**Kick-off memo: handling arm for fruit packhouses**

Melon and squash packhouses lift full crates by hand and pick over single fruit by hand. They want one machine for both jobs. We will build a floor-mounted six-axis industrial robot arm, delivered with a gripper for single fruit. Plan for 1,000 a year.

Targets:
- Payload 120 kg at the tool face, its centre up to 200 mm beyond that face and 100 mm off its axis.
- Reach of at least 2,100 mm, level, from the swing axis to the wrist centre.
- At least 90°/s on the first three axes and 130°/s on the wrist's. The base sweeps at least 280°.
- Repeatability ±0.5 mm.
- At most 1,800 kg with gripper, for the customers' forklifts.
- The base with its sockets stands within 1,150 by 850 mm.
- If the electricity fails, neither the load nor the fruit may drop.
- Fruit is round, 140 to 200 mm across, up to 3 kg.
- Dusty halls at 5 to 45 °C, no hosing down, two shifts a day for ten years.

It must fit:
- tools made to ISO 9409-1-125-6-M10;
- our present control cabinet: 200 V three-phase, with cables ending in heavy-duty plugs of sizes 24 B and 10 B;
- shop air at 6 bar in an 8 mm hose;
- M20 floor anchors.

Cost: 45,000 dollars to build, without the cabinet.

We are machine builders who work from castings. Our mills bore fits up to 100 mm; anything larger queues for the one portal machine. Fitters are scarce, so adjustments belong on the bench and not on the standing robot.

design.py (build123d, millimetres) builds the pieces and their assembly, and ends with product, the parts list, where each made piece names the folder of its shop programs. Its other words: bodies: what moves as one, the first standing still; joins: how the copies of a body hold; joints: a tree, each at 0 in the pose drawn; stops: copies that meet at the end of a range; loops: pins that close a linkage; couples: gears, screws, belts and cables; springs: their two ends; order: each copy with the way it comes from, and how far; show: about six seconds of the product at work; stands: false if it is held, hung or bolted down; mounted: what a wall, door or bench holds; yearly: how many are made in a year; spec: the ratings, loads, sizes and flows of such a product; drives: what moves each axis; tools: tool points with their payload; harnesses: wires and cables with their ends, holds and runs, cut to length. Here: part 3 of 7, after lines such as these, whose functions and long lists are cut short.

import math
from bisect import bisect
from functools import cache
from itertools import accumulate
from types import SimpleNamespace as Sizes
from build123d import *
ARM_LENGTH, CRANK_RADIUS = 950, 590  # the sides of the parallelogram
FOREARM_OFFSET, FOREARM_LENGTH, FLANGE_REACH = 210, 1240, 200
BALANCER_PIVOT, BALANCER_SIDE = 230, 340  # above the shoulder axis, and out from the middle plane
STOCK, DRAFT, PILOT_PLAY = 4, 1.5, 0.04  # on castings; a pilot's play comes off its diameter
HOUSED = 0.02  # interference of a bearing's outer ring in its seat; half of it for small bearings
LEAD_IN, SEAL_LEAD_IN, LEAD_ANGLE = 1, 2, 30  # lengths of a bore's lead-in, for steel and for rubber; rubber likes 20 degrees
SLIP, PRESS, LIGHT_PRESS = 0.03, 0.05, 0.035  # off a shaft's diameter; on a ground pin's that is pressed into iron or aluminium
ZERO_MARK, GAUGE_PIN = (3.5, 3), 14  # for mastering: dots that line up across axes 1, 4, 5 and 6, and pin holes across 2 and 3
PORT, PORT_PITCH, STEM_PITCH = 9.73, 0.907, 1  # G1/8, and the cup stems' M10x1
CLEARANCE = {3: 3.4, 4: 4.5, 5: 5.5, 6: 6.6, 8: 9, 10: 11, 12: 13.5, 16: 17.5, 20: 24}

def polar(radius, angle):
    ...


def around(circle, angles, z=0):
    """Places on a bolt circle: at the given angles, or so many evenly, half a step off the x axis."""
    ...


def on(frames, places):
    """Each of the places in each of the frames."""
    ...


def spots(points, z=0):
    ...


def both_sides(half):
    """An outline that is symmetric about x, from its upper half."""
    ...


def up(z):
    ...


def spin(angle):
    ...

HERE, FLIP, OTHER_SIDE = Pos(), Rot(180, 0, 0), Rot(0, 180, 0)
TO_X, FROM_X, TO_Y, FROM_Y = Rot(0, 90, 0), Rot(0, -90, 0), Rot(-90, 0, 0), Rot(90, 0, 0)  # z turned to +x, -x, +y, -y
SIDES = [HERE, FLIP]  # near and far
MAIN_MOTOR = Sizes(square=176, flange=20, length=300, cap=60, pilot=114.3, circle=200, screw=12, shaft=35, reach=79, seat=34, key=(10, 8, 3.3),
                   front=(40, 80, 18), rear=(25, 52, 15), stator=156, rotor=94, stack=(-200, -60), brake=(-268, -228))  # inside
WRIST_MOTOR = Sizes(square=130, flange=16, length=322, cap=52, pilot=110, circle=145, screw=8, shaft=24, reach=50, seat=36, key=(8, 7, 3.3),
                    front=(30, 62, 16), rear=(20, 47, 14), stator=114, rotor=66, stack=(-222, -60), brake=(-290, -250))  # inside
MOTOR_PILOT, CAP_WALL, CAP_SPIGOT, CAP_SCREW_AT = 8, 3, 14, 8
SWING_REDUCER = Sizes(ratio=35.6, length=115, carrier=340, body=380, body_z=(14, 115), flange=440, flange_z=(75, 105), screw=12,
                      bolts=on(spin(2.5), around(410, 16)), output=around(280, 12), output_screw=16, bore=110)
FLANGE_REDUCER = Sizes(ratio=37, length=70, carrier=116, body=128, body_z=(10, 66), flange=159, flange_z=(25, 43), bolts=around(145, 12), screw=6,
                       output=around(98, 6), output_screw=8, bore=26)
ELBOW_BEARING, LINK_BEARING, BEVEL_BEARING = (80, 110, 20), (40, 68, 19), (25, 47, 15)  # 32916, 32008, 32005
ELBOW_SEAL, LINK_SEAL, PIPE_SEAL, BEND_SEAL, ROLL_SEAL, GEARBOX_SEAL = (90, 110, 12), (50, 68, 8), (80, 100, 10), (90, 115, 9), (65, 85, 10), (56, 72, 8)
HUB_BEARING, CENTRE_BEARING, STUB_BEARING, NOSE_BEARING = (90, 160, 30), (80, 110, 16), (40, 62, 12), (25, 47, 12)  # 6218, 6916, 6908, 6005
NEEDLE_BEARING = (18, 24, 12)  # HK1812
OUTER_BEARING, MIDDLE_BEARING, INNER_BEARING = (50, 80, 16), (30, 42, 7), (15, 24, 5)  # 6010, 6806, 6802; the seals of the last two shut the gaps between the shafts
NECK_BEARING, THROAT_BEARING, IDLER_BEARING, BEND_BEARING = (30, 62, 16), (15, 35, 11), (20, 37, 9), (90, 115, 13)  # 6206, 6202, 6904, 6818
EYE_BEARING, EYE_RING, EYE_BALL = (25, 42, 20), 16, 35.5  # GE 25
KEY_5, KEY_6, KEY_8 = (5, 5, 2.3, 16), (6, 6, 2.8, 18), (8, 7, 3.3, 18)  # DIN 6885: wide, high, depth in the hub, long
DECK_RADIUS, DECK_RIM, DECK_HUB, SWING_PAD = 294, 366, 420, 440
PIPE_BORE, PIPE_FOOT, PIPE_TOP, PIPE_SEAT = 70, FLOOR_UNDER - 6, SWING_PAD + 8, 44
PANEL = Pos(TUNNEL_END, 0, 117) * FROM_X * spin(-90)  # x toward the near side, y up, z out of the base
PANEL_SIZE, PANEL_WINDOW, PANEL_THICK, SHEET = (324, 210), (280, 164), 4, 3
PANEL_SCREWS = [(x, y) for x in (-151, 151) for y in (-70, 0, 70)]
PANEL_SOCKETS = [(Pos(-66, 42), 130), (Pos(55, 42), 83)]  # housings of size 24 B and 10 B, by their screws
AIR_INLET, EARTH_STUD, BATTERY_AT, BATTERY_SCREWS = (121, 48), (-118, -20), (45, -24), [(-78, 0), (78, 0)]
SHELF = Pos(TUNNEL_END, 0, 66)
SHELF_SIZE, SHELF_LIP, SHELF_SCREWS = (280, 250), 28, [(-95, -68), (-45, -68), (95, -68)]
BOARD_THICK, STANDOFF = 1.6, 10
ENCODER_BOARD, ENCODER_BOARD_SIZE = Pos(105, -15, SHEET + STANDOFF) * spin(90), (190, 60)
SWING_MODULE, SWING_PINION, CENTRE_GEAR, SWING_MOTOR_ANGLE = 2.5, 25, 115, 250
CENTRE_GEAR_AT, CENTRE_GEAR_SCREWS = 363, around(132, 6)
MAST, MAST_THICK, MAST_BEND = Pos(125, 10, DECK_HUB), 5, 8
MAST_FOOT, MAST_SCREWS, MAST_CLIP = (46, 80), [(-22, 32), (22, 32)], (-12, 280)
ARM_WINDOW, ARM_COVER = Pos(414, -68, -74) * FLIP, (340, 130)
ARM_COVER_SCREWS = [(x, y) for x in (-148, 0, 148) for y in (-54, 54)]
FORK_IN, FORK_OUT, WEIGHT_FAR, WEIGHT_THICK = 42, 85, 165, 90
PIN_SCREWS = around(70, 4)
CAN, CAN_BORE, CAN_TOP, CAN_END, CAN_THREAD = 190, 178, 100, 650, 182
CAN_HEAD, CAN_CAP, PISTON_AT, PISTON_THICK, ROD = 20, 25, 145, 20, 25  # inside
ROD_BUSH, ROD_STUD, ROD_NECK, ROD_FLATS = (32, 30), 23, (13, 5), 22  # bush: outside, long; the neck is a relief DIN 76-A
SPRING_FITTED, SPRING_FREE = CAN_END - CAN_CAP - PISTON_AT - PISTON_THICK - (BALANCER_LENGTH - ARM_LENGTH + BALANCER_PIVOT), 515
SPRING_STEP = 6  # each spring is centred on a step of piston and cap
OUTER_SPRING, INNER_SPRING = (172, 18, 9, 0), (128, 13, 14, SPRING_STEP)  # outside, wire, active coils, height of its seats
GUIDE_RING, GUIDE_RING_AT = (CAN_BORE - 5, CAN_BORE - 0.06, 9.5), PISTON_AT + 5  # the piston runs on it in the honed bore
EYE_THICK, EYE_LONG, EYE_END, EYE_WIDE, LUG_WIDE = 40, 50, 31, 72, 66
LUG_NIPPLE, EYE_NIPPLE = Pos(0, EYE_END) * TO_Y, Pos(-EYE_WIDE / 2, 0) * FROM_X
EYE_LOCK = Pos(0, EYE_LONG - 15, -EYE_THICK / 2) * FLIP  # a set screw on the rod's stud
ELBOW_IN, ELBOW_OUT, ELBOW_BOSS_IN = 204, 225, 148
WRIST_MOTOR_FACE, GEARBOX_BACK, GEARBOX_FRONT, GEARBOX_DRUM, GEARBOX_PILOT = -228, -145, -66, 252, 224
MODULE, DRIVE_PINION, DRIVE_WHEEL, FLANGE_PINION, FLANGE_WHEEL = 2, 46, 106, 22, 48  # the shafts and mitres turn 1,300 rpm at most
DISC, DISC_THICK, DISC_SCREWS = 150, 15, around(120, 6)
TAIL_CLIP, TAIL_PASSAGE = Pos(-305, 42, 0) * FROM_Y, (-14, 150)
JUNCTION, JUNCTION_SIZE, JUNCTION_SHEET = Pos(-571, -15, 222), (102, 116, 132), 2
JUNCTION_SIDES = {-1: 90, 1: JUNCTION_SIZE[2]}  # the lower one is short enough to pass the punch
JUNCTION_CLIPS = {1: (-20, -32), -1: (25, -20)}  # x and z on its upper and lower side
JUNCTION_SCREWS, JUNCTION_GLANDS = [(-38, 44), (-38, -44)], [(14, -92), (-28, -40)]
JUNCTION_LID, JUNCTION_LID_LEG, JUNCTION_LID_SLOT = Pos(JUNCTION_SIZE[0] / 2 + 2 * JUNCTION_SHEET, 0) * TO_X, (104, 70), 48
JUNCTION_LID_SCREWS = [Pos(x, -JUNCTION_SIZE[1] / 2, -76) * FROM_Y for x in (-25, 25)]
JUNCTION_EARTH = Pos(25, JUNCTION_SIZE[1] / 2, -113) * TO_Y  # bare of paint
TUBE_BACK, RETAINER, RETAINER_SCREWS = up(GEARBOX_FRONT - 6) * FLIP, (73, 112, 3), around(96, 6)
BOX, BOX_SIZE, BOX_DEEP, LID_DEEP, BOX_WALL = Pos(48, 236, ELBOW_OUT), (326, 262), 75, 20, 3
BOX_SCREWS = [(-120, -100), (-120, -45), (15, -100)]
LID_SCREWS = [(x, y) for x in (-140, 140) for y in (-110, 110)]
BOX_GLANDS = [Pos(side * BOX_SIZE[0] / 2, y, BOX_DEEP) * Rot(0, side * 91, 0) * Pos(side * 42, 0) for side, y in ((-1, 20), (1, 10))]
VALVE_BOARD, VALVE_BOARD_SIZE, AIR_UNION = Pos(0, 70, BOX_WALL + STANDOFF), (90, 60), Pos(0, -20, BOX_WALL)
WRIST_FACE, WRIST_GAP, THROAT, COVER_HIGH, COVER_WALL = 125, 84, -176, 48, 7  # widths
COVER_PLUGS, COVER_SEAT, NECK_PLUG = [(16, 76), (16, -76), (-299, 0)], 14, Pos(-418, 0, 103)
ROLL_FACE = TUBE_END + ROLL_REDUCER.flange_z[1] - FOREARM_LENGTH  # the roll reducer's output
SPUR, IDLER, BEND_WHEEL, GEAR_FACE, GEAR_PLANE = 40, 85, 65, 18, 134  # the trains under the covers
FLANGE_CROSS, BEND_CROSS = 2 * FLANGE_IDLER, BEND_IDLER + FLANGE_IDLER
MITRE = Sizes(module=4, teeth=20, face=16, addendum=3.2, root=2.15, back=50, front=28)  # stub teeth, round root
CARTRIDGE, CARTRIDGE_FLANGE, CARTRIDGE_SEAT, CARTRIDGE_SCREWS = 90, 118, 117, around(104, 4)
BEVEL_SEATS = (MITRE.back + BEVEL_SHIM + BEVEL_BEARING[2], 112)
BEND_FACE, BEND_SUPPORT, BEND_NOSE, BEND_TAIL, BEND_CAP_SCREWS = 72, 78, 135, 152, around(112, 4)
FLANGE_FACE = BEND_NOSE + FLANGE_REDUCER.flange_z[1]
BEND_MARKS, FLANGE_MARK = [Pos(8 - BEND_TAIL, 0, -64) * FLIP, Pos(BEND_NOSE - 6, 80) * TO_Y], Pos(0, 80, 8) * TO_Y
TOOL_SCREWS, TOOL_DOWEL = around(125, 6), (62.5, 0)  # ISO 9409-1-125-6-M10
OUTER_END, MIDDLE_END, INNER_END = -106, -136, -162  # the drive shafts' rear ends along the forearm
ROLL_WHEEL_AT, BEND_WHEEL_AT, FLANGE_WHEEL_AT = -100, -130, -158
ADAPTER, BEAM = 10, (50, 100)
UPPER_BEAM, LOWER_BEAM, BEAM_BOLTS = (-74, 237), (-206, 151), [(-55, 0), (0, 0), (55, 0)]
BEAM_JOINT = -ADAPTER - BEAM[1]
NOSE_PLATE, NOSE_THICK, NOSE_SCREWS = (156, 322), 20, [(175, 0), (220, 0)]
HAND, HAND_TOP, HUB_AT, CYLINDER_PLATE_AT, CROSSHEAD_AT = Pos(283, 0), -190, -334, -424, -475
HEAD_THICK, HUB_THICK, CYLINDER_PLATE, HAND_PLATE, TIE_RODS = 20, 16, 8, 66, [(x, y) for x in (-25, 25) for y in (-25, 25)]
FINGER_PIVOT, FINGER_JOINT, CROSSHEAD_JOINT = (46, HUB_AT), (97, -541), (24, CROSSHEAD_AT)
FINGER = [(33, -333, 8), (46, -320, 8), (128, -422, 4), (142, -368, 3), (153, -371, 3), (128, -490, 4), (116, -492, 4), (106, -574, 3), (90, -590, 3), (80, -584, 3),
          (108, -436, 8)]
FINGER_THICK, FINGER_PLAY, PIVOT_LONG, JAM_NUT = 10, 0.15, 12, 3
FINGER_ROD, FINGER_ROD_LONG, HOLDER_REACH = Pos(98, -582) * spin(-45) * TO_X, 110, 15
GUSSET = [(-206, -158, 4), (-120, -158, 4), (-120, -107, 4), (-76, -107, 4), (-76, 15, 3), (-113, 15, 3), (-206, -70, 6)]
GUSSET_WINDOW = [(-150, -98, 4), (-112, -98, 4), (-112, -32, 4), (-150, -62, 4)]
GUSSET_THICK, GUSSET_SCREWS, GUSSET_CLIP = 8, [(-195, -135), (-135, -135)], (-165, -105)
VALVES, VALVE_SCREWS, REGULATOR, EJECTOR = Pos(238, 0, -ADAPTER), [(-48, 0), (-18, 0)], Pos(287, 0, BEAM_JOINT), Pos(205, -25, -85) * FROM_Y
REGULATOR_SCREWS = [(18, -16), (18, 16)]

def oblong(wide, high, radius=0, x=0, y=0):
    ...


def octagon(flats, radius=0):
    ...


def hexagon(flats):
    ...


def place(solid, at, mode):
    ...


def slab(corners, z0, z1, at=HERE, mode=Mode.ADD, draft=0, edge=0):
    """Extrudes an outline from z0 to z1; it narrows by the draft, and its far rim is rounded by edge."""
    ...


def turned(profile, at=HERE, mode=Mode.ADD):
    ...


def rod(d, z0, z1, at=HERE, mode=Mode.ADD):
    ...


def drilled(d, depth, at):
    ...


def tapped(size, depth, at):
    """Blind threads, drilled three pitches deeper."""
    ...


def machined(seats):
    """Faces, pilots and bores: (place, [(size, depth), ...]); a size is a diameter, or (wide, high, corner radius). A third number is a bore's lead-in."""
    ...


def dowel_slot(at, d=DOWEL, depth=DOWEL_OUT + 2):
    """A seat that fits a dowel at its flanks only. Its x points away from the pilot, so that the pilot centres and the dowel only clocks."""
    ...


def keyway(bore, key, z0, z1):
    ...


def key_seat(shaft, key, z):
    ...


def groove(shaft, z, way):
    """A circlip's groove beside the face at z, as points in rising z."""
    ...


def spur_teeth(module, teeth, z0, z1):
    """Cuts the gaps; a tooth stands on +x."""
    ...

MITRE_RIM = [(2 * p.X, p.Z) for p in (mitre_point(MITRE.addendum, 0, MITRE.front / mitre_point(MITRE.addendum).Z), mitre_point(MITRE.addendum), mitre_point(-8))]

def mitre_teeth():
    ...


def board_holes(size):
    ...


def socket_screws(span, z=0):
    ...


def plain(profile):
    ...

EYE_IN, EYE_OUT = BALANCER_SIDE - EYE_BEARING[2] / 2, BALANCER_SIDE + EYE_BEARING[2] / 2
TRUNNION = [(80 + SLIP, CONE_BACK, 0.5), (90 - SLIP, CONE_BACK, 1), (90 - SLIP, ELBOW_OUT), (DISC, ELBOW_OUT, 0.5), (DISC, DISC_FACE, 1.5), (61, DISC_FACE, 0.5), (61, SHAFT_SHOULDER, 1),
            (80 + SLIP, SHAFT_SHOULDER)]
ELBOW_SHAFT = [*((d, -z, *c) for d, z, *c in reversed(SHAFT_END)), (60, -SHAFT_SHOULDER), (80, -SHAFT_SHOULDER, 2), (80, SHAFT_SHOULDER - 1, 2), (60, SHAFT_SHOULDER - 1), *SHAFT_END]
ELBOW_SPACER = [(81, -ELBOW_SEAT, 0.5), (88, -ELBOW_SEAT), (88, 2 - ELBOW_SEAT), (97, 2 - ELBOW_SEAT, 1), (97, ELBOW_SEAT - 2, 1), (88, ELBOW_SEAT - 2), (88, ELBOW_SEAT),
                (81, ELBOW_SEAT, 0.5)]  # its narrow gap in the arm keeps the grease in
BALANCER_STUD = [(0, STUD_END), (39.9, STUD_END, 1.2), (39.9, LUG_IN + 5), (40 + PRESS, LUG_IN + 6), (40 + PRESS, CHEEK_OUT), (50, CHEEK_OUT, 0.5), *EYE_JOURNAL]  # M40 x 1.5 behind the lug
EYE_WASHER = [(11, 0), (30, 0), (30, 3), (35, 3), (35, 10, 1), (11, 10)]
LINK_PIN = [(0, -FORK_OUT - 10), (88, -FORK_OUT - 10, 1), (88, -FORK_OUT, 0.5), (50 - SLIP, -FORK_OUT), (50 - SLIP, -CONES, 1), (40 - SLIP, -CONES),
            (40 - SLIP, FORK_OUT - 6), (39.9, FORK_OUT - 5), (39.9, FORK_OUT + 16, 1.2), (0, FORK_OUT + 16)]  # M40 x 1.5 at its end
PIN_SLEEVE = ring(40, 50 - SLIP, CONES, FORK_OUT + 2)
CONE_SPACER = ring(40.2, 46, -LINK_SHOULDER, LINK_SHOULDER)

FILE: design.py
CABLE_PIPE = [(PIPE_BORE, PIPE_FOOT, 1), (80 - SLIP, PIPE_FOOT, 1.5), (80 - SLIP, SWING_PAD - PIPE_SEAT), (82 + PRESS, SWING_PAD - PIPE_SEAT + 1), (82 + PRESS, SWING_PAD), (88, SWING_PAD, 0.5),
              (88, PIPE_TOP, 1), (PIPE_BORE, PIPE_TOP, 1)]  # also carries the centre gear's upper bearing
PIPE_BUSH = [(60, -15, 2), (PIPE_BORE + 0.08, -15, 1), (PIPE_BORE + 0.08, 0), (82, 0), (82, 10, 1), (74, 10), (65, 6), (60, -2)]  # keeps the harness off the pipe's edges


def make_elbow_trunnion():
    with BuildPart() as trunnion:
        turned(TRUNNION)
        drilled(CLEARANCE[10], DISC_THICK, on(up(ELBOW_OUT + DISC_THICK), DISC_SCREWS))
        drilled(18, 8, on(up(ELBOW_OUT + DISC_THICK), DISC_SCREWS))
    return trunnion.part


def make_elbow_shaft():
    with BuildPart() as shaft:
        turned(ELBOW_SHAFT)
        tapped(10, 20, on(SIDES, up(EYE_OUT - 0.2)))
    return shaft.part


def make_elbow_spacer():
    return plain(ELBOW_SPACER)


def make_balancer_stud():
    with BuildPart() as stud:
        turned(BALANCER_STUD)
        tapped(10, 20, up(EYE_OUT - 0.2))
    return stud.part


def make_eye_washer():
    return plain(EYE_WASHER)


def make_link_pin():
    with BuildPart() as pin:
        turned(LINK_PIN)
        drilled(CLEARANCE[8], 10, on(up(-FORK_OUT), PIN_SCREWS))
    return pin.part


def make_cone_spacer():
    return plain(CONE_SPACER)


def make_pin_sleeve():
    return plain(PIN_SLEEVE)


def make_pipe_bush():
    return plain(PIPE_BUSH)


def make_cable_pipe():
    return plain(CABLE_PIPE)


# ---------------------------------------------------------------- balancer, z down the can
CAP_AT, CAN_RIM, ROD_SHOULDER, PISTON_FACE = CAN_END - CAN_CAP, CAN_END - 5, ARM_LENGTH - BALANCER_PIVOT - EYE_LONG, PISTON_AT + PISTON_THICK
PISTON_HUB, CAP_VENTS = PISTON_FACE + 2 * SPRING_STEP, around(64, [0, 180], CAN_END)


def spring_seats(z, way):
    """From the outer spring's seat at z inward."""
    outer, inner = (spring[0] - 2 * spring[1] - 1 for spring in (OUTER_SPRING, INNER_SPRING))
    return [(outer, z), (outer, z + way * SPRING_STEP, 2), (inner, z + way * SPRING_STEP), (inner, z + 2 * way * SPRING_STEP, 2)]


CAN_TUBE = [(CAN_BORE, CAN_TOP + 4), (CAN, CAN_TOP + 4, 1), (CAN, CAN_RIM, 1), (CAN_THREAD, CAN_RIM), (CAN_THREAD, CAP_AT - 8), (CAN_BORE, CAP_AT - 8)]  # M182 x 2
CAN_HEAD_PLATE = [(0, CAN_TOP), (CAN, CAN_TOP, 2), (CAN, CAN_TOP + 4, 1), (CAN_BORE - 0.4, CAN_TOP + 4), (CAN_BORE - 0.4, CAN_TOP + CAN_HEAD, 1), (0, CAN_TOP + CAN_HEAD)]
CAN_END_CAP = [(ROD_BUSH[0], CAP_AT - 2 * SPRING_STEP, 0.5), *spring_seats(CAP_AT, -1)[::-1], (CAN_THREAD, CAP_AT, 1.5), (CAN_THREAD, CAN_RIM - 4), (CAN_THREAD - 3, CAN_RIM - 4),
               (CAN_THREAD - 3, CAN_RIM), (CAN, CAN_RIM, 0.5), (CAN, CAN_END, 1.5), (ROD_BUSH[0], CAN_END, 0.5)]
PISTON = [(16.1, PISTON_AT), (CAN_BORE - 2, PISTON_AT, 1), (CAN_BORE - 2, GUIDE_RING_AT), (GUIDE_RING[0], GUIDE_RING_AT), (GUIDE_RING[0], GUIDE_RING_AT + GUIDE_RING[2] + 0.2),
          (CAN_BORE - 1, GUIDE_RING_AT + GUIDE_RING[2] + 0.2), (CAN_BORE - 1, PISTON_FACE, 1), *spring_seats(PISTON_FACE, 1), (16.1, PISTON_HUB)]
# With a spanner on the rod's flats, the eye is drawn against the shoulder to 45 kN, four times the greatest pull, so that the stud sees 20 MPa either way
BALANCER_ROD = [(0, PISTON_AT - 21), (16, PISTON_AT - 21, 1.4), (16, PISTON_HUB), (ROD, PISTON_HUB, 0.3),
                (ROD, ROD_SHOULDER, 0.5), (ROD_NECK[0], ROD_SHOULDER), (ROD_NECK[0], ROD_SHOULDER + ROD_NECK[1]), (16, ROD_SHOULDER + ROD_NECK[1]),
                (16, ROD_SHOULDER + ROD_STUD, 1.4), (0, ROD_SHOULDER + ROD_STUD)]  # M16 at both ends; the relief's radii are left out
ROD_SEATS = [(on([HERE, spin(180)], Pos(ROD_FLATS / 2, 0, ROD_SHOULDER - 10) * TO_X), [((12, 40, 5), 0)])]


def make_balancer_can():
    return plain(CAN_TUBE)


def make_can_head():
    return plain(CAN_HEAD_PLATE)


def make_can_cap():
    with BuildPart() as cap:
        turned(CAN_END_CAP)
        drilled(8.8, CAN_CAP + 2 * SPRING_STEP, CAP_VENTS)  # for the pin spanner, and then the breathers
        drilled(PORT, 10, CAP_VENTS)
    return cap.part


def make_balancer_piston():
    with BuildPart() as piston:
        turned(PISTON)
        drilled(9, PISTON_HUB - PISTON_AT, around(64, [0, 180], PISTON_HUB))  # vents
    return piston.part


def make_balancer_rod():
    with BuildPart() as bar:
        turned(BALANCER_ROD)
        machined(ROD_SEATS)
    return bar.part


def coil_spring(outside, wire, _, seat):
    return make_ring(outside - 2 * wire, outside, SPRING_FITTED - 2 * seat)


def make_outer_balancer_spring():
    return coil_spring(*OUTER_SPRING)


def make_inner_balancer_spring():
    return coil_spring(*INNER_SPRING)


EYE_SEATS = [(up(EYE_THICK / 2), [(EYE_BEARING[1] - HOUSED, (EYE_THICK + EYE_RING) / 2, LEAD_IN), (37, EYE_THICK + 0.5)])]
CAN_LUG = [(-LUG_WIDE / 2, -CAN_TOP), (LUG_WIDE / 2, -CAN_TOP), (LUG_WIDE / 2, EYE_END, 3), (-LUG_WIDE / 2, EYE_END, 3)]
ROD_EYE = [(-EYE_WIDE / 2, -EYE_END, 12), (EYE_WIDE / 2, -EYE_END, 12), (EYE_WIDE / 2, EYE_LONG, 10), (-EYE_WIDE / 2, EYE_LONG, 10)]


def make_can_lug():
    with BuildPart() as lug:
        slab(CAN_LUG, -EYE_THICK / 2, EYE_THICK / 2)
        machined(EYE_SEATS)
        drilled(6, 12, LUG_NIPPLE)
    return lug.part


def make_rod_eye():
    with BuildPart() as eye:
        slab(ROD_EYE, -EYE_THICK / 2, EYE_THICK / 2)
        machined(EYE_SEATS)
        tapped(16, 26, Pos(0, EYE_LONG) * TO_Y)
        drilled(6, 17, EYE_NIPPLE)
        drilled(6, 14, EYE_LOCK)
    return eye.part


# ---------------------------------------------------------------- gears and shafts
def gear_blank(bore, module, teeth, z0, z1, hub=None, hub_z=None):
    """Teeth from z0 to z1, and a hub of that diameter over hub_z."""
    back, front = ([(bore, h, 0.5), *([(hub, h), (hub, z)] if h != z else []), (module * (teeth + 2), z, 0.5)] for z, h in zip((z0, z1), hub_z or (z0, z1)))
    return back + front[::-1]


def motor_pinion(teeth, z0):
    """A pinion on a sleeve that is keyed to a wrist motor's shaft and drawn on by a screw."""
    mouth, floor, tip = WRIST_MOTOR_FACE + 12, WRIST_MOTOR_FACE + WRIST_MOTOR.reach, MODULE * (teeth + 2)
    sleeve = min(42, MODULE * (teeth - 3))
    return [(WRIST_MOTOR.shaft, mouth, 0.5), (sleeve, mouth, 1), (sleeve, z0 - 1), (tip, z0 - 1, 0.5), (tip, z0 + GEAR_FACE + 1, 0.5), (WRIST_MOTOR.shaft + 8, z0 + GEAR_FACE + 1, 0.5),
            (WRIST_MOTOR.shaft + 8, floor), (WRIST_MOTOR.shaft, floor)]


GEAR_TOP = GEAR_PLANE + GEAR_FACE

# A bevel shaft's locknut sets its bearings through a washer in the spur's recess; the shaft's shoulder stays 1.75 short of that washer
BEVEL_WASHER, BEVEL_SHOULDER, SPUR_HUB = (20.05, 35, 2.75), GEAR_TOP - 4.5, 36
SPUR_RECESS = [(SPUR_HUB, GEAR_TOP, 0.5), (SPUR_HUB, GEAR_TOP - BEVEL_WASHER[2], 0.5), (25, GEAR_TOP - BEVEL_WASHER[2], 0.5)]
IDLER_SEAT, CENTRE_SEAT = IDLER_BEARING[1] - HOUSED / 2, CENTRE_BEARING[1] - HOUSED
GEARS = {  # module, teeth, blank, bore, key
    "swing pinion": (SWING_MODULE, SWING_PINION, gear_blank(35, SWING_MODULE, SWING_PINION, 45, MAIN_MOTOR.reach, 52, (MAIN_MOTOR.reach - MAIN_MOTOR.seat - 2, MAIN_MOTOR.reach)), 35, MAIN_MOTOR.key),
    "centre gear": (SWING_MODULE, CENTRE_GEAR, gear_blank(CENTRE_SEAT, SWING_MODULE, CENTRE_GEAR, CENTRE_GEAR_AT, CENTRE_GEAR_AT + 24), CENTRE_SEAT, None),
    "roll pinion": (MODULE, DRIVE_PINION, motor_pinion(DRIVE_PINION, ROLL_WHEEL_AT), 24, WRIST_MOTOR.key),
    "bend pinion": (MODULE, DRIVE_PINION, motor_pinion(DRIVE_PINION, BEND_WHEEL_AT), 24, WRIST_MOTOR.key),
    "flange pinion": (MODULE, FLANGE_PINION, motor_pinion(FLANGE_PINION, FLANGE_WHEEL_AT), 24, WRIST_MOTOR.key),
    "roll wheel": (MODULE, DRIVE_WHEEL, gear_blank(50, MODULE, DRIVE_WHEEL, ROLL_WHEEL_AT, ROLL_WHEEL_AT + GEAR_FACE, 59, (ROLL_WHEEL_AT, GEARBOX_FRONT - 6)), 50, KEY_6),
    "bend wheel": (MODULE, DRIVE_WHEEL, gear_blank(30, MODULE, DRIVE_WHEEL, BEND_WHEEL_AT, BEND_WHEEL_AT + GEAR_FACE, 50, (BEND_WHEEL_AT, OUTER_END - 2)), 30, KEY_6),
    "flange wheel": (MODULE, FLANGE_WHEEL, gear_blank(15, MODULE, FLANGE_WHEEL, FLANGE_WHEEL_AT, FLANGE_WHEEL_AT + GEAR_FACE, 30, (FLANGE_WHEEL_AT, MIDDLE_END - 2)), 15, KEY_5),
    "wrist spur": (MODULE, SPUR, gear_blank(25, MODULE, SPUR, GEAR_PLANE, GEAR_TOP, SPUR_HUB, (BEVEL_SEATS[1] + BEVEL_BEARING[2], GEAR_TOP))[:-1] + SPUR_RECESS, 25, KEY_8),
    "wrist idler": (MODULE, IDLER, [(IDLER_SEAT, GEAR_PLANE - 1, 0.5), (50, GEAR_PLANE - 1), (50, GEAR_PLANE), (MODULE * (IDLER + 2), GEAR_PLANE, 0.5), (MODULE * (IDLER + 2), GEAR_TOP, 0.5),
                                    (50, GEAR_TOP), (50, GEAR_TOP + 1), (IDLER_SEAT, GEAR_TOP + 1, 0.5), (IDLER_SEAT, GEAR_TOP - 8), (33, GEAR_TOP - 8), (33, GEAR_PLANE + 8), (IDLER_SEAT, GEAR_PLANE + 8)],
                    IDLER_SEAT, None),
    "bend input wheel": (MODULE, BEND_WHEEL, gear_blank(20, MODULE, BEND_WHEEL, GEAR_PLANE, GEAR_TOP, 40, (GEAR_PLANE - 2, GEAR_TOP + 2)), 20, KEY_6),
}


def spur_gear(name):
    module, teeth, blank, bore, key = GEARS[name]
    z0, z1 = min(p[1] for p in blank), max(p[1] for p in blank)
    with BuildPart() as gear:
        turned(blank)
        if key:
            keyway(bore, key, z0, z1)
        if name == "centre gear":
            drilled(CLEARANCE[8], z1 - z0, on(up(z1), CENTRE_GEAR_SCREWS))
        spur_teeth(module, teeth, z0 - 1, z1 + 1)
    return gear.part


def make_swing_pinion():
    return spur_gear("swing pinion")


def make_centre_gear():
    return spur_gear("centre gear")


def make_roll_pinion():
    return spur_gear("roll pinion")


def make_bend_pinion():
    return spur_gear("bend pinion")


def make_flange_pinion():
    return spur_gear("flange pinion")


def make_roll_wheel():
    return spur_gear("roll wheel")


def make_bend_wheel():
    return spur_gear("bend wheel")


def make_flange_wheel():
    return spur_gear("flange wheel")


def make_wrist_spur():
    return spur_gear("wrist spur")


def make_wrist_idler():
    return spur_gear("wrist idler")


def make_bend_input_wheel():
    return spur_gear("bend input wheel")


def mitre_blank(bore, hub):
    return [(bore, MITRE.front, 0.5), *MITRE_RIM, (hub, MITRE_RIM[-1][1]), (hub, MITRE.back), (bore, MITRE.back, 0.5)]


LARGE_MITRE, SMALL_MITRE = mitre_blank(30, 41), mitre_blank(15, 27)
BEVEL_SHAFT = [(0, MITRE.front), *MITRE_RIM, (32, MITRE_RIM[-1][1]), (32, MITRE.back), (25, MITRE.back), (25, BEVEL_SHOULDER, 0.5), (18, BEVEL_SHOULDER), (18, BEVEL_SHOULDER + 2),
               (20, BEVEL_SHOULDER + 2), (20, GEAR_TOP + 9, 0.8), (0, GEAR_TOP + 9)]  # M20 x 1 at its end
BEVEL_KEY = BEVEL_SHOULDER - 1.5 - KEY_8[3] / 2
MITRE_KEY = (MITRE.front + MITRE.back) / 2
BEND_APEX, FLANGE_APEX, ROLL_SOCKET = FOREARM_LENGTH + BEND_CROSS, FOREARM_LENGTH + FLANGE_CROSS, (664, 694)
OUTER_SHOULDER, MIDDLE_SHOULDER = GEARBOX_FRONT - 6 + OUTER_BEARING[2], BEND_APEX - MITRE.back - NECK_BEARING[2]
MIDDLE_SEAT, INNER_SEAT = MIDDLE_BEARING[1] - HOUSED, INNER_BEARING[1] - HOUSED / 2
OUTER_TUBE = 57
SEAL_TRACK = [(54.6, OUTER_SHOULDER), (GEARBOX_SEAL[0], OUTER_SHOULDER + 2), (GEARBOX_SEAL[0], OUTER_SHOULDER + 16), (OUTER_TUBE, OUTER_SHOULDER + 17)]
OUTER_SHAFT = [(MIDDLE_SEAT, OUTER_END), (50, OUTER_END, 0.5), *groove(50, ROLL_WHEEL_AT, -1), (50, OUTER_SHOULDER), *SEAL_TRACK, (OUTER_TUBE, ROLL_SOCKET[0]), (50, ROLL_SOCKET[0]),
               (50, ROLL_SOCKET[1], 1), (39, ROLL_SOCKET[1]), (39, OUTER_END + MIDDLE_BEARING[2]), (MIDDLE_SEAT, OUTER_END + MIDDLE_BEARING[2])]
# The two long shafts plug into stubs that have their own bearings in the wrist. Each is located by its rear bearing and slides in its socket as the tube warms
# Hexagons carry the torque
INNER_DRIVE, MIDDLE_DRIVE, DRIVE_LONG = (12, 803), (27, 808), 22  # across the flats, and the socket's mouth
STUB_BEARING_AT = 834
MIDDLE_TIP, INNER_SHAFT_TIP = (mouth + DRIVE_LONG - 2 for _, mouth in (MIDDLE_DRIVE, INNER_DRIVE))
MIDDLE_SHAFT = [(INNER_SEAT, MIDDLE_END, 0.3), (30, MIDDLE_END, 0.5), *groove(30, BEND_WHEEL_AT, -1), (30, OUTER_END + MIDDLE_BEARING[2]), (35, OUTER_END + MIDDLE_BEARING[2]),
                (35, MIDDLE_TIP - DRIVE_LONG - 2), (30.5, MIDDLE_TIP - DRIVE_LONG - 2), (30.5, MIDDLE_TIP, 2), (21, MIDDLE_TIP, 0.5),
                (21, MIDDLE_END + INNER_BEARING[2]), (INNER_SEAT, MIDDLE_END + INNER_BEARING[2])]
MIDDLE_STUB = [(*MIDDLE_DRIVE, 0.5), (45, MIDDLE_DRIVE[1], 1), (45, STUB_BEARING_AT), (40, STUB_BEARING_AT), (40, STUB_BEARING_AT + STUB_BEARING[2] + 1, 1),
               (35, STUB_BEARING_AT + STUB_BEARING[2] + 1), (35, MIDDLE_SHOULDER), (30, MIDDLE_SHOULDER), *groove(30, BEND_APEX - MITRE.front, 1), (30, BEND_APEX - MITRE.front + 4, 0.5),
               (21, BEND_APEX - MITRE.front + 4), (21, STUB_BEARING_AT + NEEDLE_BEARING[2]), (NEEDLE_BEARING[1] - LIGHT_PRESS, STUB_BEARING_AT + NEEDLE_BEARING[2]),
               (NEEDLE_BEARING[1] - LIGHT_PRESS, STUB_BEARING_AT - 1, 0.5), (MIDDLE_DRIVE[0], STUB_BEARING_AT - 1)]
INNER_SHAFT = [(0, INNER_END), (15, INNER_END, 0.5), *groove(15, FLANGE_WHEEL_AT, -1), (15, MIDDLE_END + INNER_BEARING[2]), (18, MIDDLE_END + INNER_BEARING[2]),
               (18, INNER_SHAFT_TIP - DRIVE_LONG - 2), (13.5, INNER_SHAFT_TIP - DRIVE_LONG - 2), (13.5, INNER_SHAFT_TIP, 1), (0, INNER_SHAFT_TIP)]
INNER_TIP = FLANGE_APEX + MITRE.back + THROAT_BEARING[2]
INNER_STUB = [(0, INNER_DRIVE[1]), (18, INNER_DRIVE[1], 1), (18, STUB_BEARING_AT + 18), (19, STUB_BEARING_AT + 20), (19, FLANGE_APEX + MITRE.front),
              (15, FLANGE_APEX + MITRE.front), (15, INNER_TIP, 1), (0, INNER_TIP)]
OUTER_KEYS = [(50, KEY_6, ROLL_WHEEL_AT + 13), (50, KEY_6, ROLL_SOCKET[0] + 15)]
MIDDLE_KEYS = [(30, KEY_6, BEND_WHEEL_AT + 11), (30, KEY_6, BEND_APEX - MITRE_KEY)]
INNER_KEYS = [(15, KEY_5, FLANGE_WHEEL_AT + 10), (15, KEY_5, FLANGE_APEX + MITRE_KEY)]
CUP_SEAT = BEVEL_BEARING[1] - HOUSED
BEARING_CARTRIDGE = [(CUP_SEAT, MITRE.back + 2, 0.5), (CARTRIDGE - SLIP, MITRE.back + 2, 1.5), (CARTRIDGE - SLIP, CARTRIDGE_SEAT), (CARTRIDGE_FLANGE, CARTRIDGE_SEAT, 0.5),
                     (CARTRIDGE_FLANGE, WRIST_FACE, 0.5), (CUP_SEAT, WRIST_FACE, 0.5), (CUP_SEAT, BEVEL_SEATS[1]), (41, BEVEL_SEATS[1]), (41, BEVEL_SEATS[0]), (CUP_SEAT, BEVEL_SEATS[0])]
NECK_AT = FOREARM_LENGTH + ROLL_FACE
STUB_SEAT, STUB_SEAT_END = STUB_BEARING[1] + SLIP, STUB_BEARING_AT + STUB_BEARING[2] + 2  # this bearing floats
NECK_SLEEVE = [(55, STUB_SEAT_END), (STUB_SEAT, STUB_SEAT_END), (STUB_SEAT, NECK_AT, 1),
               (100, NECK_AT, 0.5), (100, NECK_AT + 6, 0.5), (CARTRIDGE - SLIP, NECK_AT + 6), (CARTRIDGE - SLIP, MIDDLE_SHOULDER + NECK_BEARING[2], 1),
               (NECK_BEARING[1] - HOUSED, MIDDLE_SHOULDER + NECK_BEARING[2], 0.5), (NECK_BEARING[1] - HOUSED, MIDDLE_SHOULDER), (55, MIDDLE_SHOULDER)]
IDLER_PIN = [(0, WRIST_FACE - 24), (20 + LIGHT_PRESS, WRIST_FACE - 24, 1), (20 + LIGHT_PRESS, WRIST_FACE), (25, WRIST_FACE), (25, GEAR_PLANE - 1), (20, GEAR_PLANE - 1),
             *groove(20, GEAR_TOP + 1, 1), (20, GEAR_TOP + 5, 0.5), (0, GEAR_TOP + 5)]
BEND_CAP = [(0, -5), (100 - PILOT_PLAY, -5, 1), (100 - PILOT_PLAY, 0), (128, 0, 0.5), (128, 10, 3), (0, 10)]
TOOL_FACE = FLANGE_REACH - FLANGE_FACE
TOOL_FLANGE = [(0, -6), (140, -6, 1), (140, 2), (160, 2, 1), (160, TOOL_FACE, 1), (0, TOOL_FACE)]
TOOL_SEATS = [(up(-6) * FLIP, [(FLANGE_REDUCER.carrier, 6)]), (up(TOOL_FACE), [(80, 8)])]  # ISO 9409-1-125-6-M10


def drive_flats(flats, mouth):
    return [([spin(30 + 60 * k) * Pos((flats - SLIP) / 2, 0, mouth + DRIVE_LONG / 2 + 1) * TO_X for k in range(6)], [((DRIVE_LONG + 6, 28, 5), 0)])]


def drive_socket(flats, mouth):
    slab(hexagon(flats), mouth, mouth + DRIVE_LONG, mode=Mode.SUBTRACT)


def keyed_shaft(profile, keys, flats=()):
    with BuildPart() as shaft:
        turned(profile)
        for key in keys:
            key_seat(*key)
        machined(flats)
    return shaft.part


def make_outer_shaft():
    return keyed_shaft(OUTER_SHAFT, OUTER_KEYS)


def make_middle_shaft():
    return keyed_shaft(MIDDLE_SHAFT, MIDDLE_KEYS[:1], drive_flats(*MIDDLE_DRIVE))


def make_middle_stub():
    with BuildPart() as stub:
        turned(MIDDLE_STUB)
        key_seat(*MIDDLE_KEYS[1])
        drive_socket(*MIDDLE_DRIVE)
    return stub.part


def make_inner_shaft():
    return keyed_shaft(INNER_SHAFT, INNER_KEYS[:1], drive_flats(*INNER_DRIVE))


def inner_stub_blank():
    with BuildPart() as stub:
        turned(INNER_STUB)
        key_seat(*INNER_KEYS[1])
        drilled(INNER_DRIVE[0], DRIVE_LONG + 3, up(INNER_DRIVE[1]) * FLIP)
    return stub.part


def make_inner_stub():
    with BuildPart() as stub:
        add(inner_stub_blank())
        drive_socket(*INNER_DRIVE)
    return stub.part


def make_bevel_shaft():
    with BuildPart() as shaft:
        turned(BEVEL_SHAFT)
        key_seat(25, KEY_8, BEVEL_KEY)
        mitre_teeth()
    return shaft.part


def mitre_gear(blank, key):
    with BuildPart() as gear:
        turned(blank)
        keyway(blank[0][0], key, MITRE.front, MITRE.back)
        mitre_teeth()
    return gear.part


def make_bend_mitre_gear():
    return mitre_gear(LARGE_MITRE, KEY_6)


def make_flange_mitre_gear():
    return mitre_gear(SMALL_MITRE, KEY_5)


def make_bearing_cartridge():
    with BuildPart() as cartridge:
        turned(BEARING_CARTRIDGE)
        drilled(CLEARANCE[6], WRIST_FACE - CARTRIDGE_SEAT, on(up(WRIST_FACE), CARTRIDGE_SCREWS))
    return cartridge.part


def make_neck_sleeve():
    with BuildPart() as sleeve:
        turned(NECK_SLEEVE)
        drilled(9, CARTRIDGE / 2, Pos(-CARTRIDGE / 2, 0, FOREARM_LENGTH + NECK_PLUG.position.X) * FROM_X)  # lets the grease in
    return sleeve.part


def make_idler_pin():
    return plain(IDLER_PIN)


def make_bend_cap():
    with BuildPart() as cap:
        turned(BEND_CAP)
        drilled(CLEARANCE[5], 10, on(up(10), BEND_CAP_SCREWS))
        drilled(9.5, 5.5, on(up(10), BEND_CAP_SCREWS))
    return cap.part


TOOL_FLANGE_SCREWS = on(spin(30), FLANGE_REDUCER.output)
FLANGE_THREADS, SWING_THREADS = (18, on(FLIP, TOOL_FLANGE_SCREWS)), (32, on(FLIP, SWING_REDUCER.output))  # in the carriers: depth, places


def make_tool_flange():
    with BuildPart() as flange:
        turned(TOOL_FLANGE)
        machined(TOOL_SEATS)
        drilled(CLEARANCE[8], TOOL_FACE, on(up(TOOL_FACE), TOOL_FLANGE_SCREWS))
        drilled(14, 9, on(up(TOOL_FACE), TOOL_FLANGE_SCREWS))
        tapped(10, 14, on(up(TOOL_FACE), TOOL_SCREWS))
        drilled(10, 12, Pos(*TOOL_DOWEL, TOOL_FACE))
        drilled(*ZERO_MARK, FLANGE_MARK)
    return flange.part


# ================================================================ sheet pieces
def bent_leg(thick, long, wide, at, radius=None):
    """A leg folded up from the edge of a flat that ends at x = 0; it stands `long` above the flat's underside."""
    inner = radius or thick
    outer = inner + thick
    with BuildPart() as leg:
        with BuildSketch(Plane.XZ):
            with Locations((0, outer)):
                Circle(outer)
                Circle(inner, mode=Mode.SUBTRACT)
                Rectangle(outer, outer, align=(Align.MIN, Align.MAX), mode=Mode.INTERSECT)
            with Locations((inner, outer)):
                Rectangle(thick, long - outer, align=(Align.MIN, Align.MIN))
        extrude(amount=wide / 2, both=True)
    place(leg.part, at, Mode.ADD)


def make_connector_panel():
    t = PANEL_THICK
    with BuildPart() as panel:
        slab(oblong(*PANEL_SIZE, 8), 0, t)
        for at, span in PANEL_SOCKETS:
            slab(oblong(span - 17, 35, 3), 0, t, at, Mode.SUBTRACT)
            drilled(4, t, on(at, socket_screws(span, t)))
        drilled(CLEARANCE[6], t, spots([*PANEL_SCREWS, *SHELF_SCREWS], t))
        drilled(4, t, on(Pos(*BATTERY_AT, t), spots(BATTERY_SCREWS)))
        drilled(6, t, Pos(*EARTH_STUD, t))
        drilled(16.5, t, spots([AIR_INLET, BATTERY_AT], t))
    return panel.part


SHELF_CLIP = (SHELF_SIZE[0] - 15, -32)


def make_panel_shelf():
    long, wide = SHELF_SIZE
    with BuildPart() as shelf:
        slab([(2 * SHEET, -wide / 2), (150, -wide / 2, 10), (long, -50, 10), (long, 50, 10), (150, wide / 2, 10), (2 * SHEET, wide / 2)], 0, SHEET)
        bent_leg(SHEET, SHELF_LIP, wide, Pos(2 * SHEET, 0, SHEET) * OTHER_SIDE)
        drilled(CLEARANCE[6], SHEET, on(SHELF.inverse() * PANEL, spots(SHELF_SCREWS)) + [Pos(*SHELF_CLIP, SHEET)])
        drilled(3, SHEET, on(ENCODER_BOARD, spots(board_holes(ENCODER_BOARD_SIZE), -STANDOFF)))
    return shelf.part


def make_cable_mast():
    t, heel = MAST_THICK, MAST_THICK + MAST_BEND
    with BuildPart() as mast:
        slab([(-40, heel), (40, heel), (15, MAST_CLIP[1] + 30, 10), (-55, MAST_CLIP[1] + 30, 10), (-55, 180, 20), (-40, 120, 20)], -t, 0)
        bent_leg(t, *MAST_FOOT, Pos(0, heel) * FLIP * spin(90), MAST_BEND)
        drilled(CLEARANCE[6], t, [Pos(*MAST_CLIP), *on(TO_Y, spots(MAST_SCREWS, t))])
    return mast.part


def make_arm_cover():
    with BuildPart() as cover:
        slab(oblong(*ARM_COVER, 25), 0, JUNCTION_SHEET)
        drilled(CLEARANCE[6], JUNCTION_SHEET, spots(ARM_COVER_SCREWS, JUNCTION_SHEET))
    return cover.part


def make_bearing_retainer():
    with BuildPart() as retainer:
        add(make_ring(*RETAINER))
        drilled(CLEARANCE[5], RETAINER[2], on(up(RETAINER[2]), RETAINER_SCREWS))
    return retainer.part


GLAND_HOLES = (32.5, 20.5)
JUNCTION_OUTLETS = [Pos(-JUNCTION_SIZE[0] / 2, y, z) * FROM_X for y, z in JUNCTION_GLANDS]
JUNCTION_CLIP_SEATS = [Pos(x, side * JUNCTION_SIZE[1] / 2, z) * Rot(-90 * side, 0, 0) * spin(-90 * side) for side, (x, z) in JUNCTION_CLIPS.items()]
JUNCTION_SIDE_HOLES = [(CLEARANCE[6], [*JUNCTION_CLIP_SEATS, JUNCTION_EARTH]), (4, JUNCTION_LID_SCREWS)]


def make_junction_box():
    long, high, deep = JUNCTION_SIZE
    t = JUNCTION_SHEET
    x, y = long / 2 - 2 * t, high / 2 - 2 * t
    with BuildPart() as box:
        slab(both_sides([(long / 2, y), (-x + t, y), (-x + t, y - t), (-x, y - t)]), -t, 0)
        bent_leg(t, deep, 2 * (y - t), Pos(-x, 0) * OTHER_SIDE)
        for side, leg in JUNCTION_SIDES.items():
            bent_leg(t, leg, long - 3 * t, Pos(1.5 * t, side * y) * FLIP * spin(-90 * side))
        drilled(CLEARANCE[6], t, spots(JUNCTION_SCREWS))
        for d, at in JUNCTION_SIDE_HOLES:
            drilled(d, t, at)
        for d, at in zip(GLAND_HOLES, JUNCTION_OUTLETS):
            drilled(d, t, at)
    return box.part


JUNCTION_LID_EDGE = Pos(JUNCTION_SIZE[2] - JUNCTION_LID_LEG[1] / 2, JUNCTION_SHEET - JUNCTION_SIZE[1] / 2)


def make_junction_lid():
    _, high, deep = JUNCTION_SIZE
    t, slot = JUNCTION_SHEET, JUNCTION_LID_SLOT
    with BuildPart() as lid:
        slab(oblong(deep, high - t, 0, deep / 2, t / 2), -t, 0)
        slab(oblong(slot, high + slot, 20, JUNCTION.position.Z - TAIL_PASSAGE[1], high / 2), -t, 0, mode=Mode.SUBTRACT)
        bent_leg(t, *JUNCTION_LID_LEG, JUNCTION_LID_EDGE * FLIP * spin(90))
        drilled(CLEARANCE[4], t, on(on(JUNCTION_LID.inverse(), JUNCTION_LID_SCREWS), up(t)))
    return lid.part


SPACER = (10, 1.5)  # tube: outside, wall
SPACERS = {"junction": JUNCTION.position.Z - JUNCTION_SHEET - FORK_OUT, "upper": HAND_TOP - HEAD_THICK - HUB_AT - HUB_THICK / 2, "lower": HUB_AT - HUB_THICK / 2 - CYLINDER_PLATE_AT}


def spacer(long):
    with BuildPart() as tube:
        rod(SPACER[0], 0, long)
        drilled(SPACER[0] - 2 * SPACER[1], long, up(long))
    return tube.part


def make_junction_spacer():
    return spacer(SPACERS["junction"])


# ================================================================ moulded pieces and boards
def cap_screws(motor):
    return on([TO_Y, FROM_Y], up(motor.square / 2 - 1))


def cap_outside(motor):
    with BuildPart() as cap:
        slab(octagon(motor.square - 2, 8), 0, motor.cap, draft=1, edge=5)
    return cap.part


def cap_room(motor):
    with BuildPart() as room:
        slab(octagon(motor.square - 2 - 2 * CAP_WALL, 5), 0, motor.cap - CAP_WALL, draft=1, edge=2)
    return room.part


def encoder_cap(motor):
    with BuildPart() as cap:
        add(cap_outside(motor))
        add(cap_room(motor), mode=Mode.SUBTRACT)
        drilled(CLEARANCE[4], 2 * CAP_WALL, on(up(CAP_SCREW_AT), cap_screws(motor)))
    return cap.part


def make_main_encoder_cap():
    return encoder_cap(MAIN_MOTOR)


def make_wrist_encoder_cap():
    return encoder_cap(WRIST_MOTOR)


def tray_outside(deep):
    """The box and its lid are trays with the rim at z = 0 and the floor toward +z."""
    with BuildPart() as tray:
        slab(oblong(*BOX_SIZE, 12), 0, deep, draft=1, edge=5)
    return tray.part


BOX_TRAY, POST_TOP = up(BOX_DEEP) * FLIP, 14


def box_outside():
    with BuildPart() as box:
        add(tray_outside(BOX_DEEP))
        turned([(0, POST_TOP), (3.2, POST_TOP), (3.6, POST_TOP + BOX_WALL), (13, POST_TOP + BOX_WALL), (16, BOX_DEEP), (0, BOX_DEEP)], spots(LID_SCREWS), Mode.SUBTRACT)
    return box.part


def box_room():
    with BuildPart() as room:
        slab(oblong(BOX_SIZE[0] - 2 * BOX_WALL, BOX_SIZE[1] - 2 * BOX_WALL, 9), 0, BOX_DEEP - BOX_WALL, draft=1, edge=2)
        turned([(3.5, 0), (8.5, 0), (9, POST_TOP), (18, POST_TOP), (21, BOX_DEEP), (0, BOX_DEEP), (0, POST_TOP), (3.2, POST_TOP)], spots(LID_SCREWS), Mode.SUBTRACT)
        turned([(2.4, 0), (6.5, 0), (7, -STANDOFF - 1), (0, -STANDOFF - 1), (0, -STANDOFF), (2.25, -STANDOFF)], on(BOX_TRAY * VALVE_BOARD, spots(board_holes(VALVE_BOARD_SIZE))), Mode.SUBTRACT)
    return room.part


def lid_room():
    with BuildPart() as room:
        slab(oblong(BOX_SIZE[0] - 2 * BOX_WALL, BOX_SIZE[1] - 2 * BOX_WALL, 9), 0, LID_DEEP - BOX_WALL, draft=1, edge=2)
        turned([(0, 0), (9, 0), (9.7, LID_DEEP), (0, LID_DEEP)], spots(LID_SCREWS), Mode.SUBTRACT)
        turned([(0, 0), (4.9, 0), (4.5, LID_DEEP), (0, LID_DEEP)], spots(LID_SCREWS))
    return room.part


def make_elbow_box():
    with BuildPart() as box:
        add(box_outside())
        add(box_room(), mode=Mode.SUBTRACT)
        drilled(CLEARANCE[6], BOX_WALL, on(BOX_TRAY, spots(BOX_SCREWS, BOX_WALL)))
        drilled(CLEARANCE[4], BOX_WALL, BOX_TRAY * AIR_UNION)
        drilled(20.5, 3 * BOX_WALL, on(BOX_TRAY, on(BOX_GLANDS, up(2))))
    return box.part


def make_box_lid():
    with BuildPart() as lid:
        add(tray_outside(LID_DEEP))
        add(lid_room(), mode=Mode.SUBTRACT)
    return lid.part


def board(size):
    with BuildPart() as bare:
        slab(oblong(*size), 0, BOARD_THICK)
        drilled(3.2, BOARD_THICK, spots(board_holes(size), BOARD_THICK))
    return bare.part


def make_encoder_board():
    return board(ENCODER_BOARD_SIZE)


def make_valve_board():
    return board(VALVE_BOARD_SIZE)


# ================================================================ gripper
T_SLOT = [(-5, 0), (-5, 4), (-10, 4), (-10, 8), (-5, 13), (5, 13), (10, 8), (10, 4), (5, 4), (5, 0)]  # slot 10


def beam_section():
    """The outline and the voids of the 50 x 100 slotted profile."""
    w, h = BEAM[0] / 2, BEAM[1] / 2
    half = [(-w + 2, -h), *((x, y - h) for x, y in T_SLOT), (w - 2, -h), (w, -h + 2), *((w - y, at + x) for at in (-w, w) for x, y in T_SLOT), (w, h - 2)]
    middle = both_sides([(21, 11), (9, 11), (4, 16), (-4, 16), (-9, 11), (-21, 11)])
    return half + [(-x, -y) for x, y in half], [middle, *([(x, y + at) for x, y, _ in octagon(10.2)] for at in (-w, w))]


def beam(ends, turn):
    rim, voids = beam_section()
    with BuildPart() as profile:
        slab(rim, *ends, TO_X * spin(turn))
        for void in voids:
            slab(void, *ends, TO_X * spin(turn), Mode.SUBTRACT)
        drilled(CLEARANCE[8], BEAM[1], spots(BEAM_BOLTS, BEAM[1] / 2))
    return profile.part


def make_upper_beam():
    return beam(UPPER_BEAM, 90)


def make_lower_beam():
    return beam(LOWER_BEAM, 0)


ADAPTER_PLATE = [(0, -ADAPTER), (160, -ADAPTER, 0.5), (160, 0, 0.5), (80 - PILOT_PLAY, 0), (80 - PILOT_PLAY, 5, 1), (0, 5)]  # ISO 9409-1-125-6-M10
ADAPTER_SCREWS, ADAPTER_DOWEL = around(125, [60, 120, 240, 300]), (0, TOOL_DOWEL[0])
ADAPTER_SLOT = dowel_slot(Pos(*ADAPTER_DOWEL) * spin(90), depth=ADAPTER + 0.5)


def make_adapter_plate():
    with BuildPart() as plate:
        turned(ADAPTER_PLATE)
        drilled(CLEARANCE[10], ADAPTER, ADAPTER_SCREWS)
        machined([ADAPTER_SLOT])
        drilled(8, ADAPTER + 5, spots(BEAM_BOLTS, 5))
    return plate.part


NOSE_OUTLINE = both_sides([(x - HAND.position.X, 30, 4) for x in NOSE_PLATE])  # from the hand's axis


def make_nose_plate():
    with BuildPart() as plate:
        slab(NOSE_OUTLINE, 0, NOSE_THICK)
        drilled(CLEARANCE[6], NOSE_THICK, on(HAND.inverse() * up(NOSE_THICK), spots(NOSE_SCREWS) + on(Pos(REGULATOR.position.X, 0), spots(REGULATOR_SCREWS))))
        drilled(16, NOSE_THICK, up(NOSE_THICK))
    return plate.part


def make_cable_gusset():
    with BuildPart() as gusset:
        slab(GUSSET, 0, GUSSET_THICK)
        slab(GUSSET_WINDOW, 0, GUSSET_THICK, mode=Mode.SUBTRACT)
        drilled(CLEARANCE[6], GUSSET_THICK, spots(GUSSET_SCREWS, GUSSET_THICK))
        drilled(6, GUSSET_THICK, Pos(*GUSSET_CLIP, GUSSET_THICK))
    return gusset.part


STEM_TOP = BEAM_JOINT - NOSE_THICK
STEM_NECK = (13, 3.5)
HAND_STEM = [(0, HAND_TOP - HEAD_THICK + 0.5), (16, HAND_TOP - HEAD_THICK + 0.5, 1.4), (16, HAND_TOP - STEM_NECK[1]), (STEM_NECK[0], HAND_TOP - STEM_NECK[1]), (STEM_NECK[0], HAND_TOP),
             (20, HAND_TOP, 0.3), (20, STEM_TOP, 0.3), (STEM_NECK[0], STEM_TOP), (STEM_NECK[0], STEM_TOP + STEM_NECK[1]), (16, STEM_TOP + STEM_NECK[1]), (16, BEAM_JOINT - 0.5, 1.4),
             (0, BEAM_JOINT - 0.5)]  # M16 at both ends
LUG = 10  # thickness of the lugs that carry fingers and links
FINGER_SIDE = FINGER_THICK / 2 + FINGER_PLAY


def pinwheel(square, reach, y0):
    """A square with a lug on each side."""
    quarter = [(square / 2, y0, 3.5), (reach, y0, 1), (reach, y0 + LUG, 1), (square / 2, y0 + LUG, 3.5), (square / 2, square / 2, 2)]
    return [(*polar(math.hypot(x, y), a + math.degrees(math.atan2(y, x))), r) for a in (0, 90, 180, 270) for x, y, r in quarter]


FINGER_HUB, CROSSHEAD = pinwheel(HAND_PLATE - 4, FINGER_PIVOT[0] + 8, FINGER_SIDE), pinwheel(22, CROSSHEAD_JOINT[0] + 8, -FINGER_THICK / 2)
HAND_OUTLINE = oblong(HAND_PLATE, HAND_PLATE, 4)

def make_hand_stem():
    return plain(HAND_STEM)


def hand_plate(thick, hole):
    with BuildPart() as plate:
        slab(HAND_OUTLINE, 0, thick)
        drilled(CLEARANCE[6], thick, spots(TIE_RODS, thick))
        drilled(hole, thick, up(thick))
    return plate.part


def make_hand_head():
    return hand_plate(HEAD_THICK, 16)


def make_cylinder_plate():
    return hand_plate(CYLINDER_PLATE, 22.5)


def make_upper_spacer():
    return spacer(SPACERS["upper"])


def make_lower_spacer():
    return spacer(SPACERS["lower"])


def make_finger_hub():
    with BuildPart() as hub:
        slab(FINGER_HUB, -HUB_THICK / 2, HUB_THICK / 2)
        drilled(34, HUB_THICK, up(HUB_THICK / 2))
        drilled(CLEARANCE[6], HUB_THICK, spots(TIE_RODS, HUB_THICK / 2))
        drilled(5, LUG, [spin(a) * FROM_Y * Pos(FINGER_PIVOT[0], 0, -FINGER_SIDE) for a in (0, 90, 180, 270)])
    return hub.part


def make_crosshead():
    with BuildPart() as crosshead:
        slab(CROSSHEAD, -HUB_THICK / 2, HUB_THICK / 2)
        drilled(8, HUB_THICK, up(HUB_THICK / 2))
        drilled(5, LUG, [spin(a) * FROM_Y * Pos(CROSSHEAD_JOINT[0], 0, FINGER_THICK / 2) for a in (0, 90, 180, 270)])
    return crosshead.part


PIVOT_HOLE, FINGER_LINK = 6.05, math.dist(FINGER_JOINT, CROSSHEAD_JOINT)
# The rod's plain shank is pinned in a reamed socket of the finger, where it bends most (3 Nm, 140 MPa); only its far end has a thread, M6
FINGER_WIRE, FINGER_SOCKET, FINGER_PIN, FINGER_PIN_DEEP = 6, 14, 2, 10
FINGER_ROD_PROFILE = [(0, -FINGER_SOCKET), (FINGER_WIRE, -FINGER_SOCKET, 0.5), (FINGER_WIRE, FINGER_ROD_LONG + 6, 0.5), (0, FINGER_ROD_LONG + 6)]
FINGER_PIN_AT = up(-FINGER_PIN_DEEP) * FROM_X * up(FINGER_THICK / 2)


def make_finger():
    with BuildPart() as finger:
        slab(FINGER, -FINGER_THICK / 2, FINGER_THICK / 2)
        drilled(PIVOT_HOLE, FINGER_THICK, Pos(*FINGER_PIVOT, FINGER_THICK / 2))
        drilled(5, FINGER_THICK, Pos(*FINGER_JOINT, FINGER_THICK / 2))
        drilled(FINGER_WIRE + SLIP, FINGER_SOCKET + 1, FINGER_ROD)
        drilled(FINGER_PIN, FINGER_THICK, FINGER_ROD * FINGER_PIN_AT)
    return finger.part
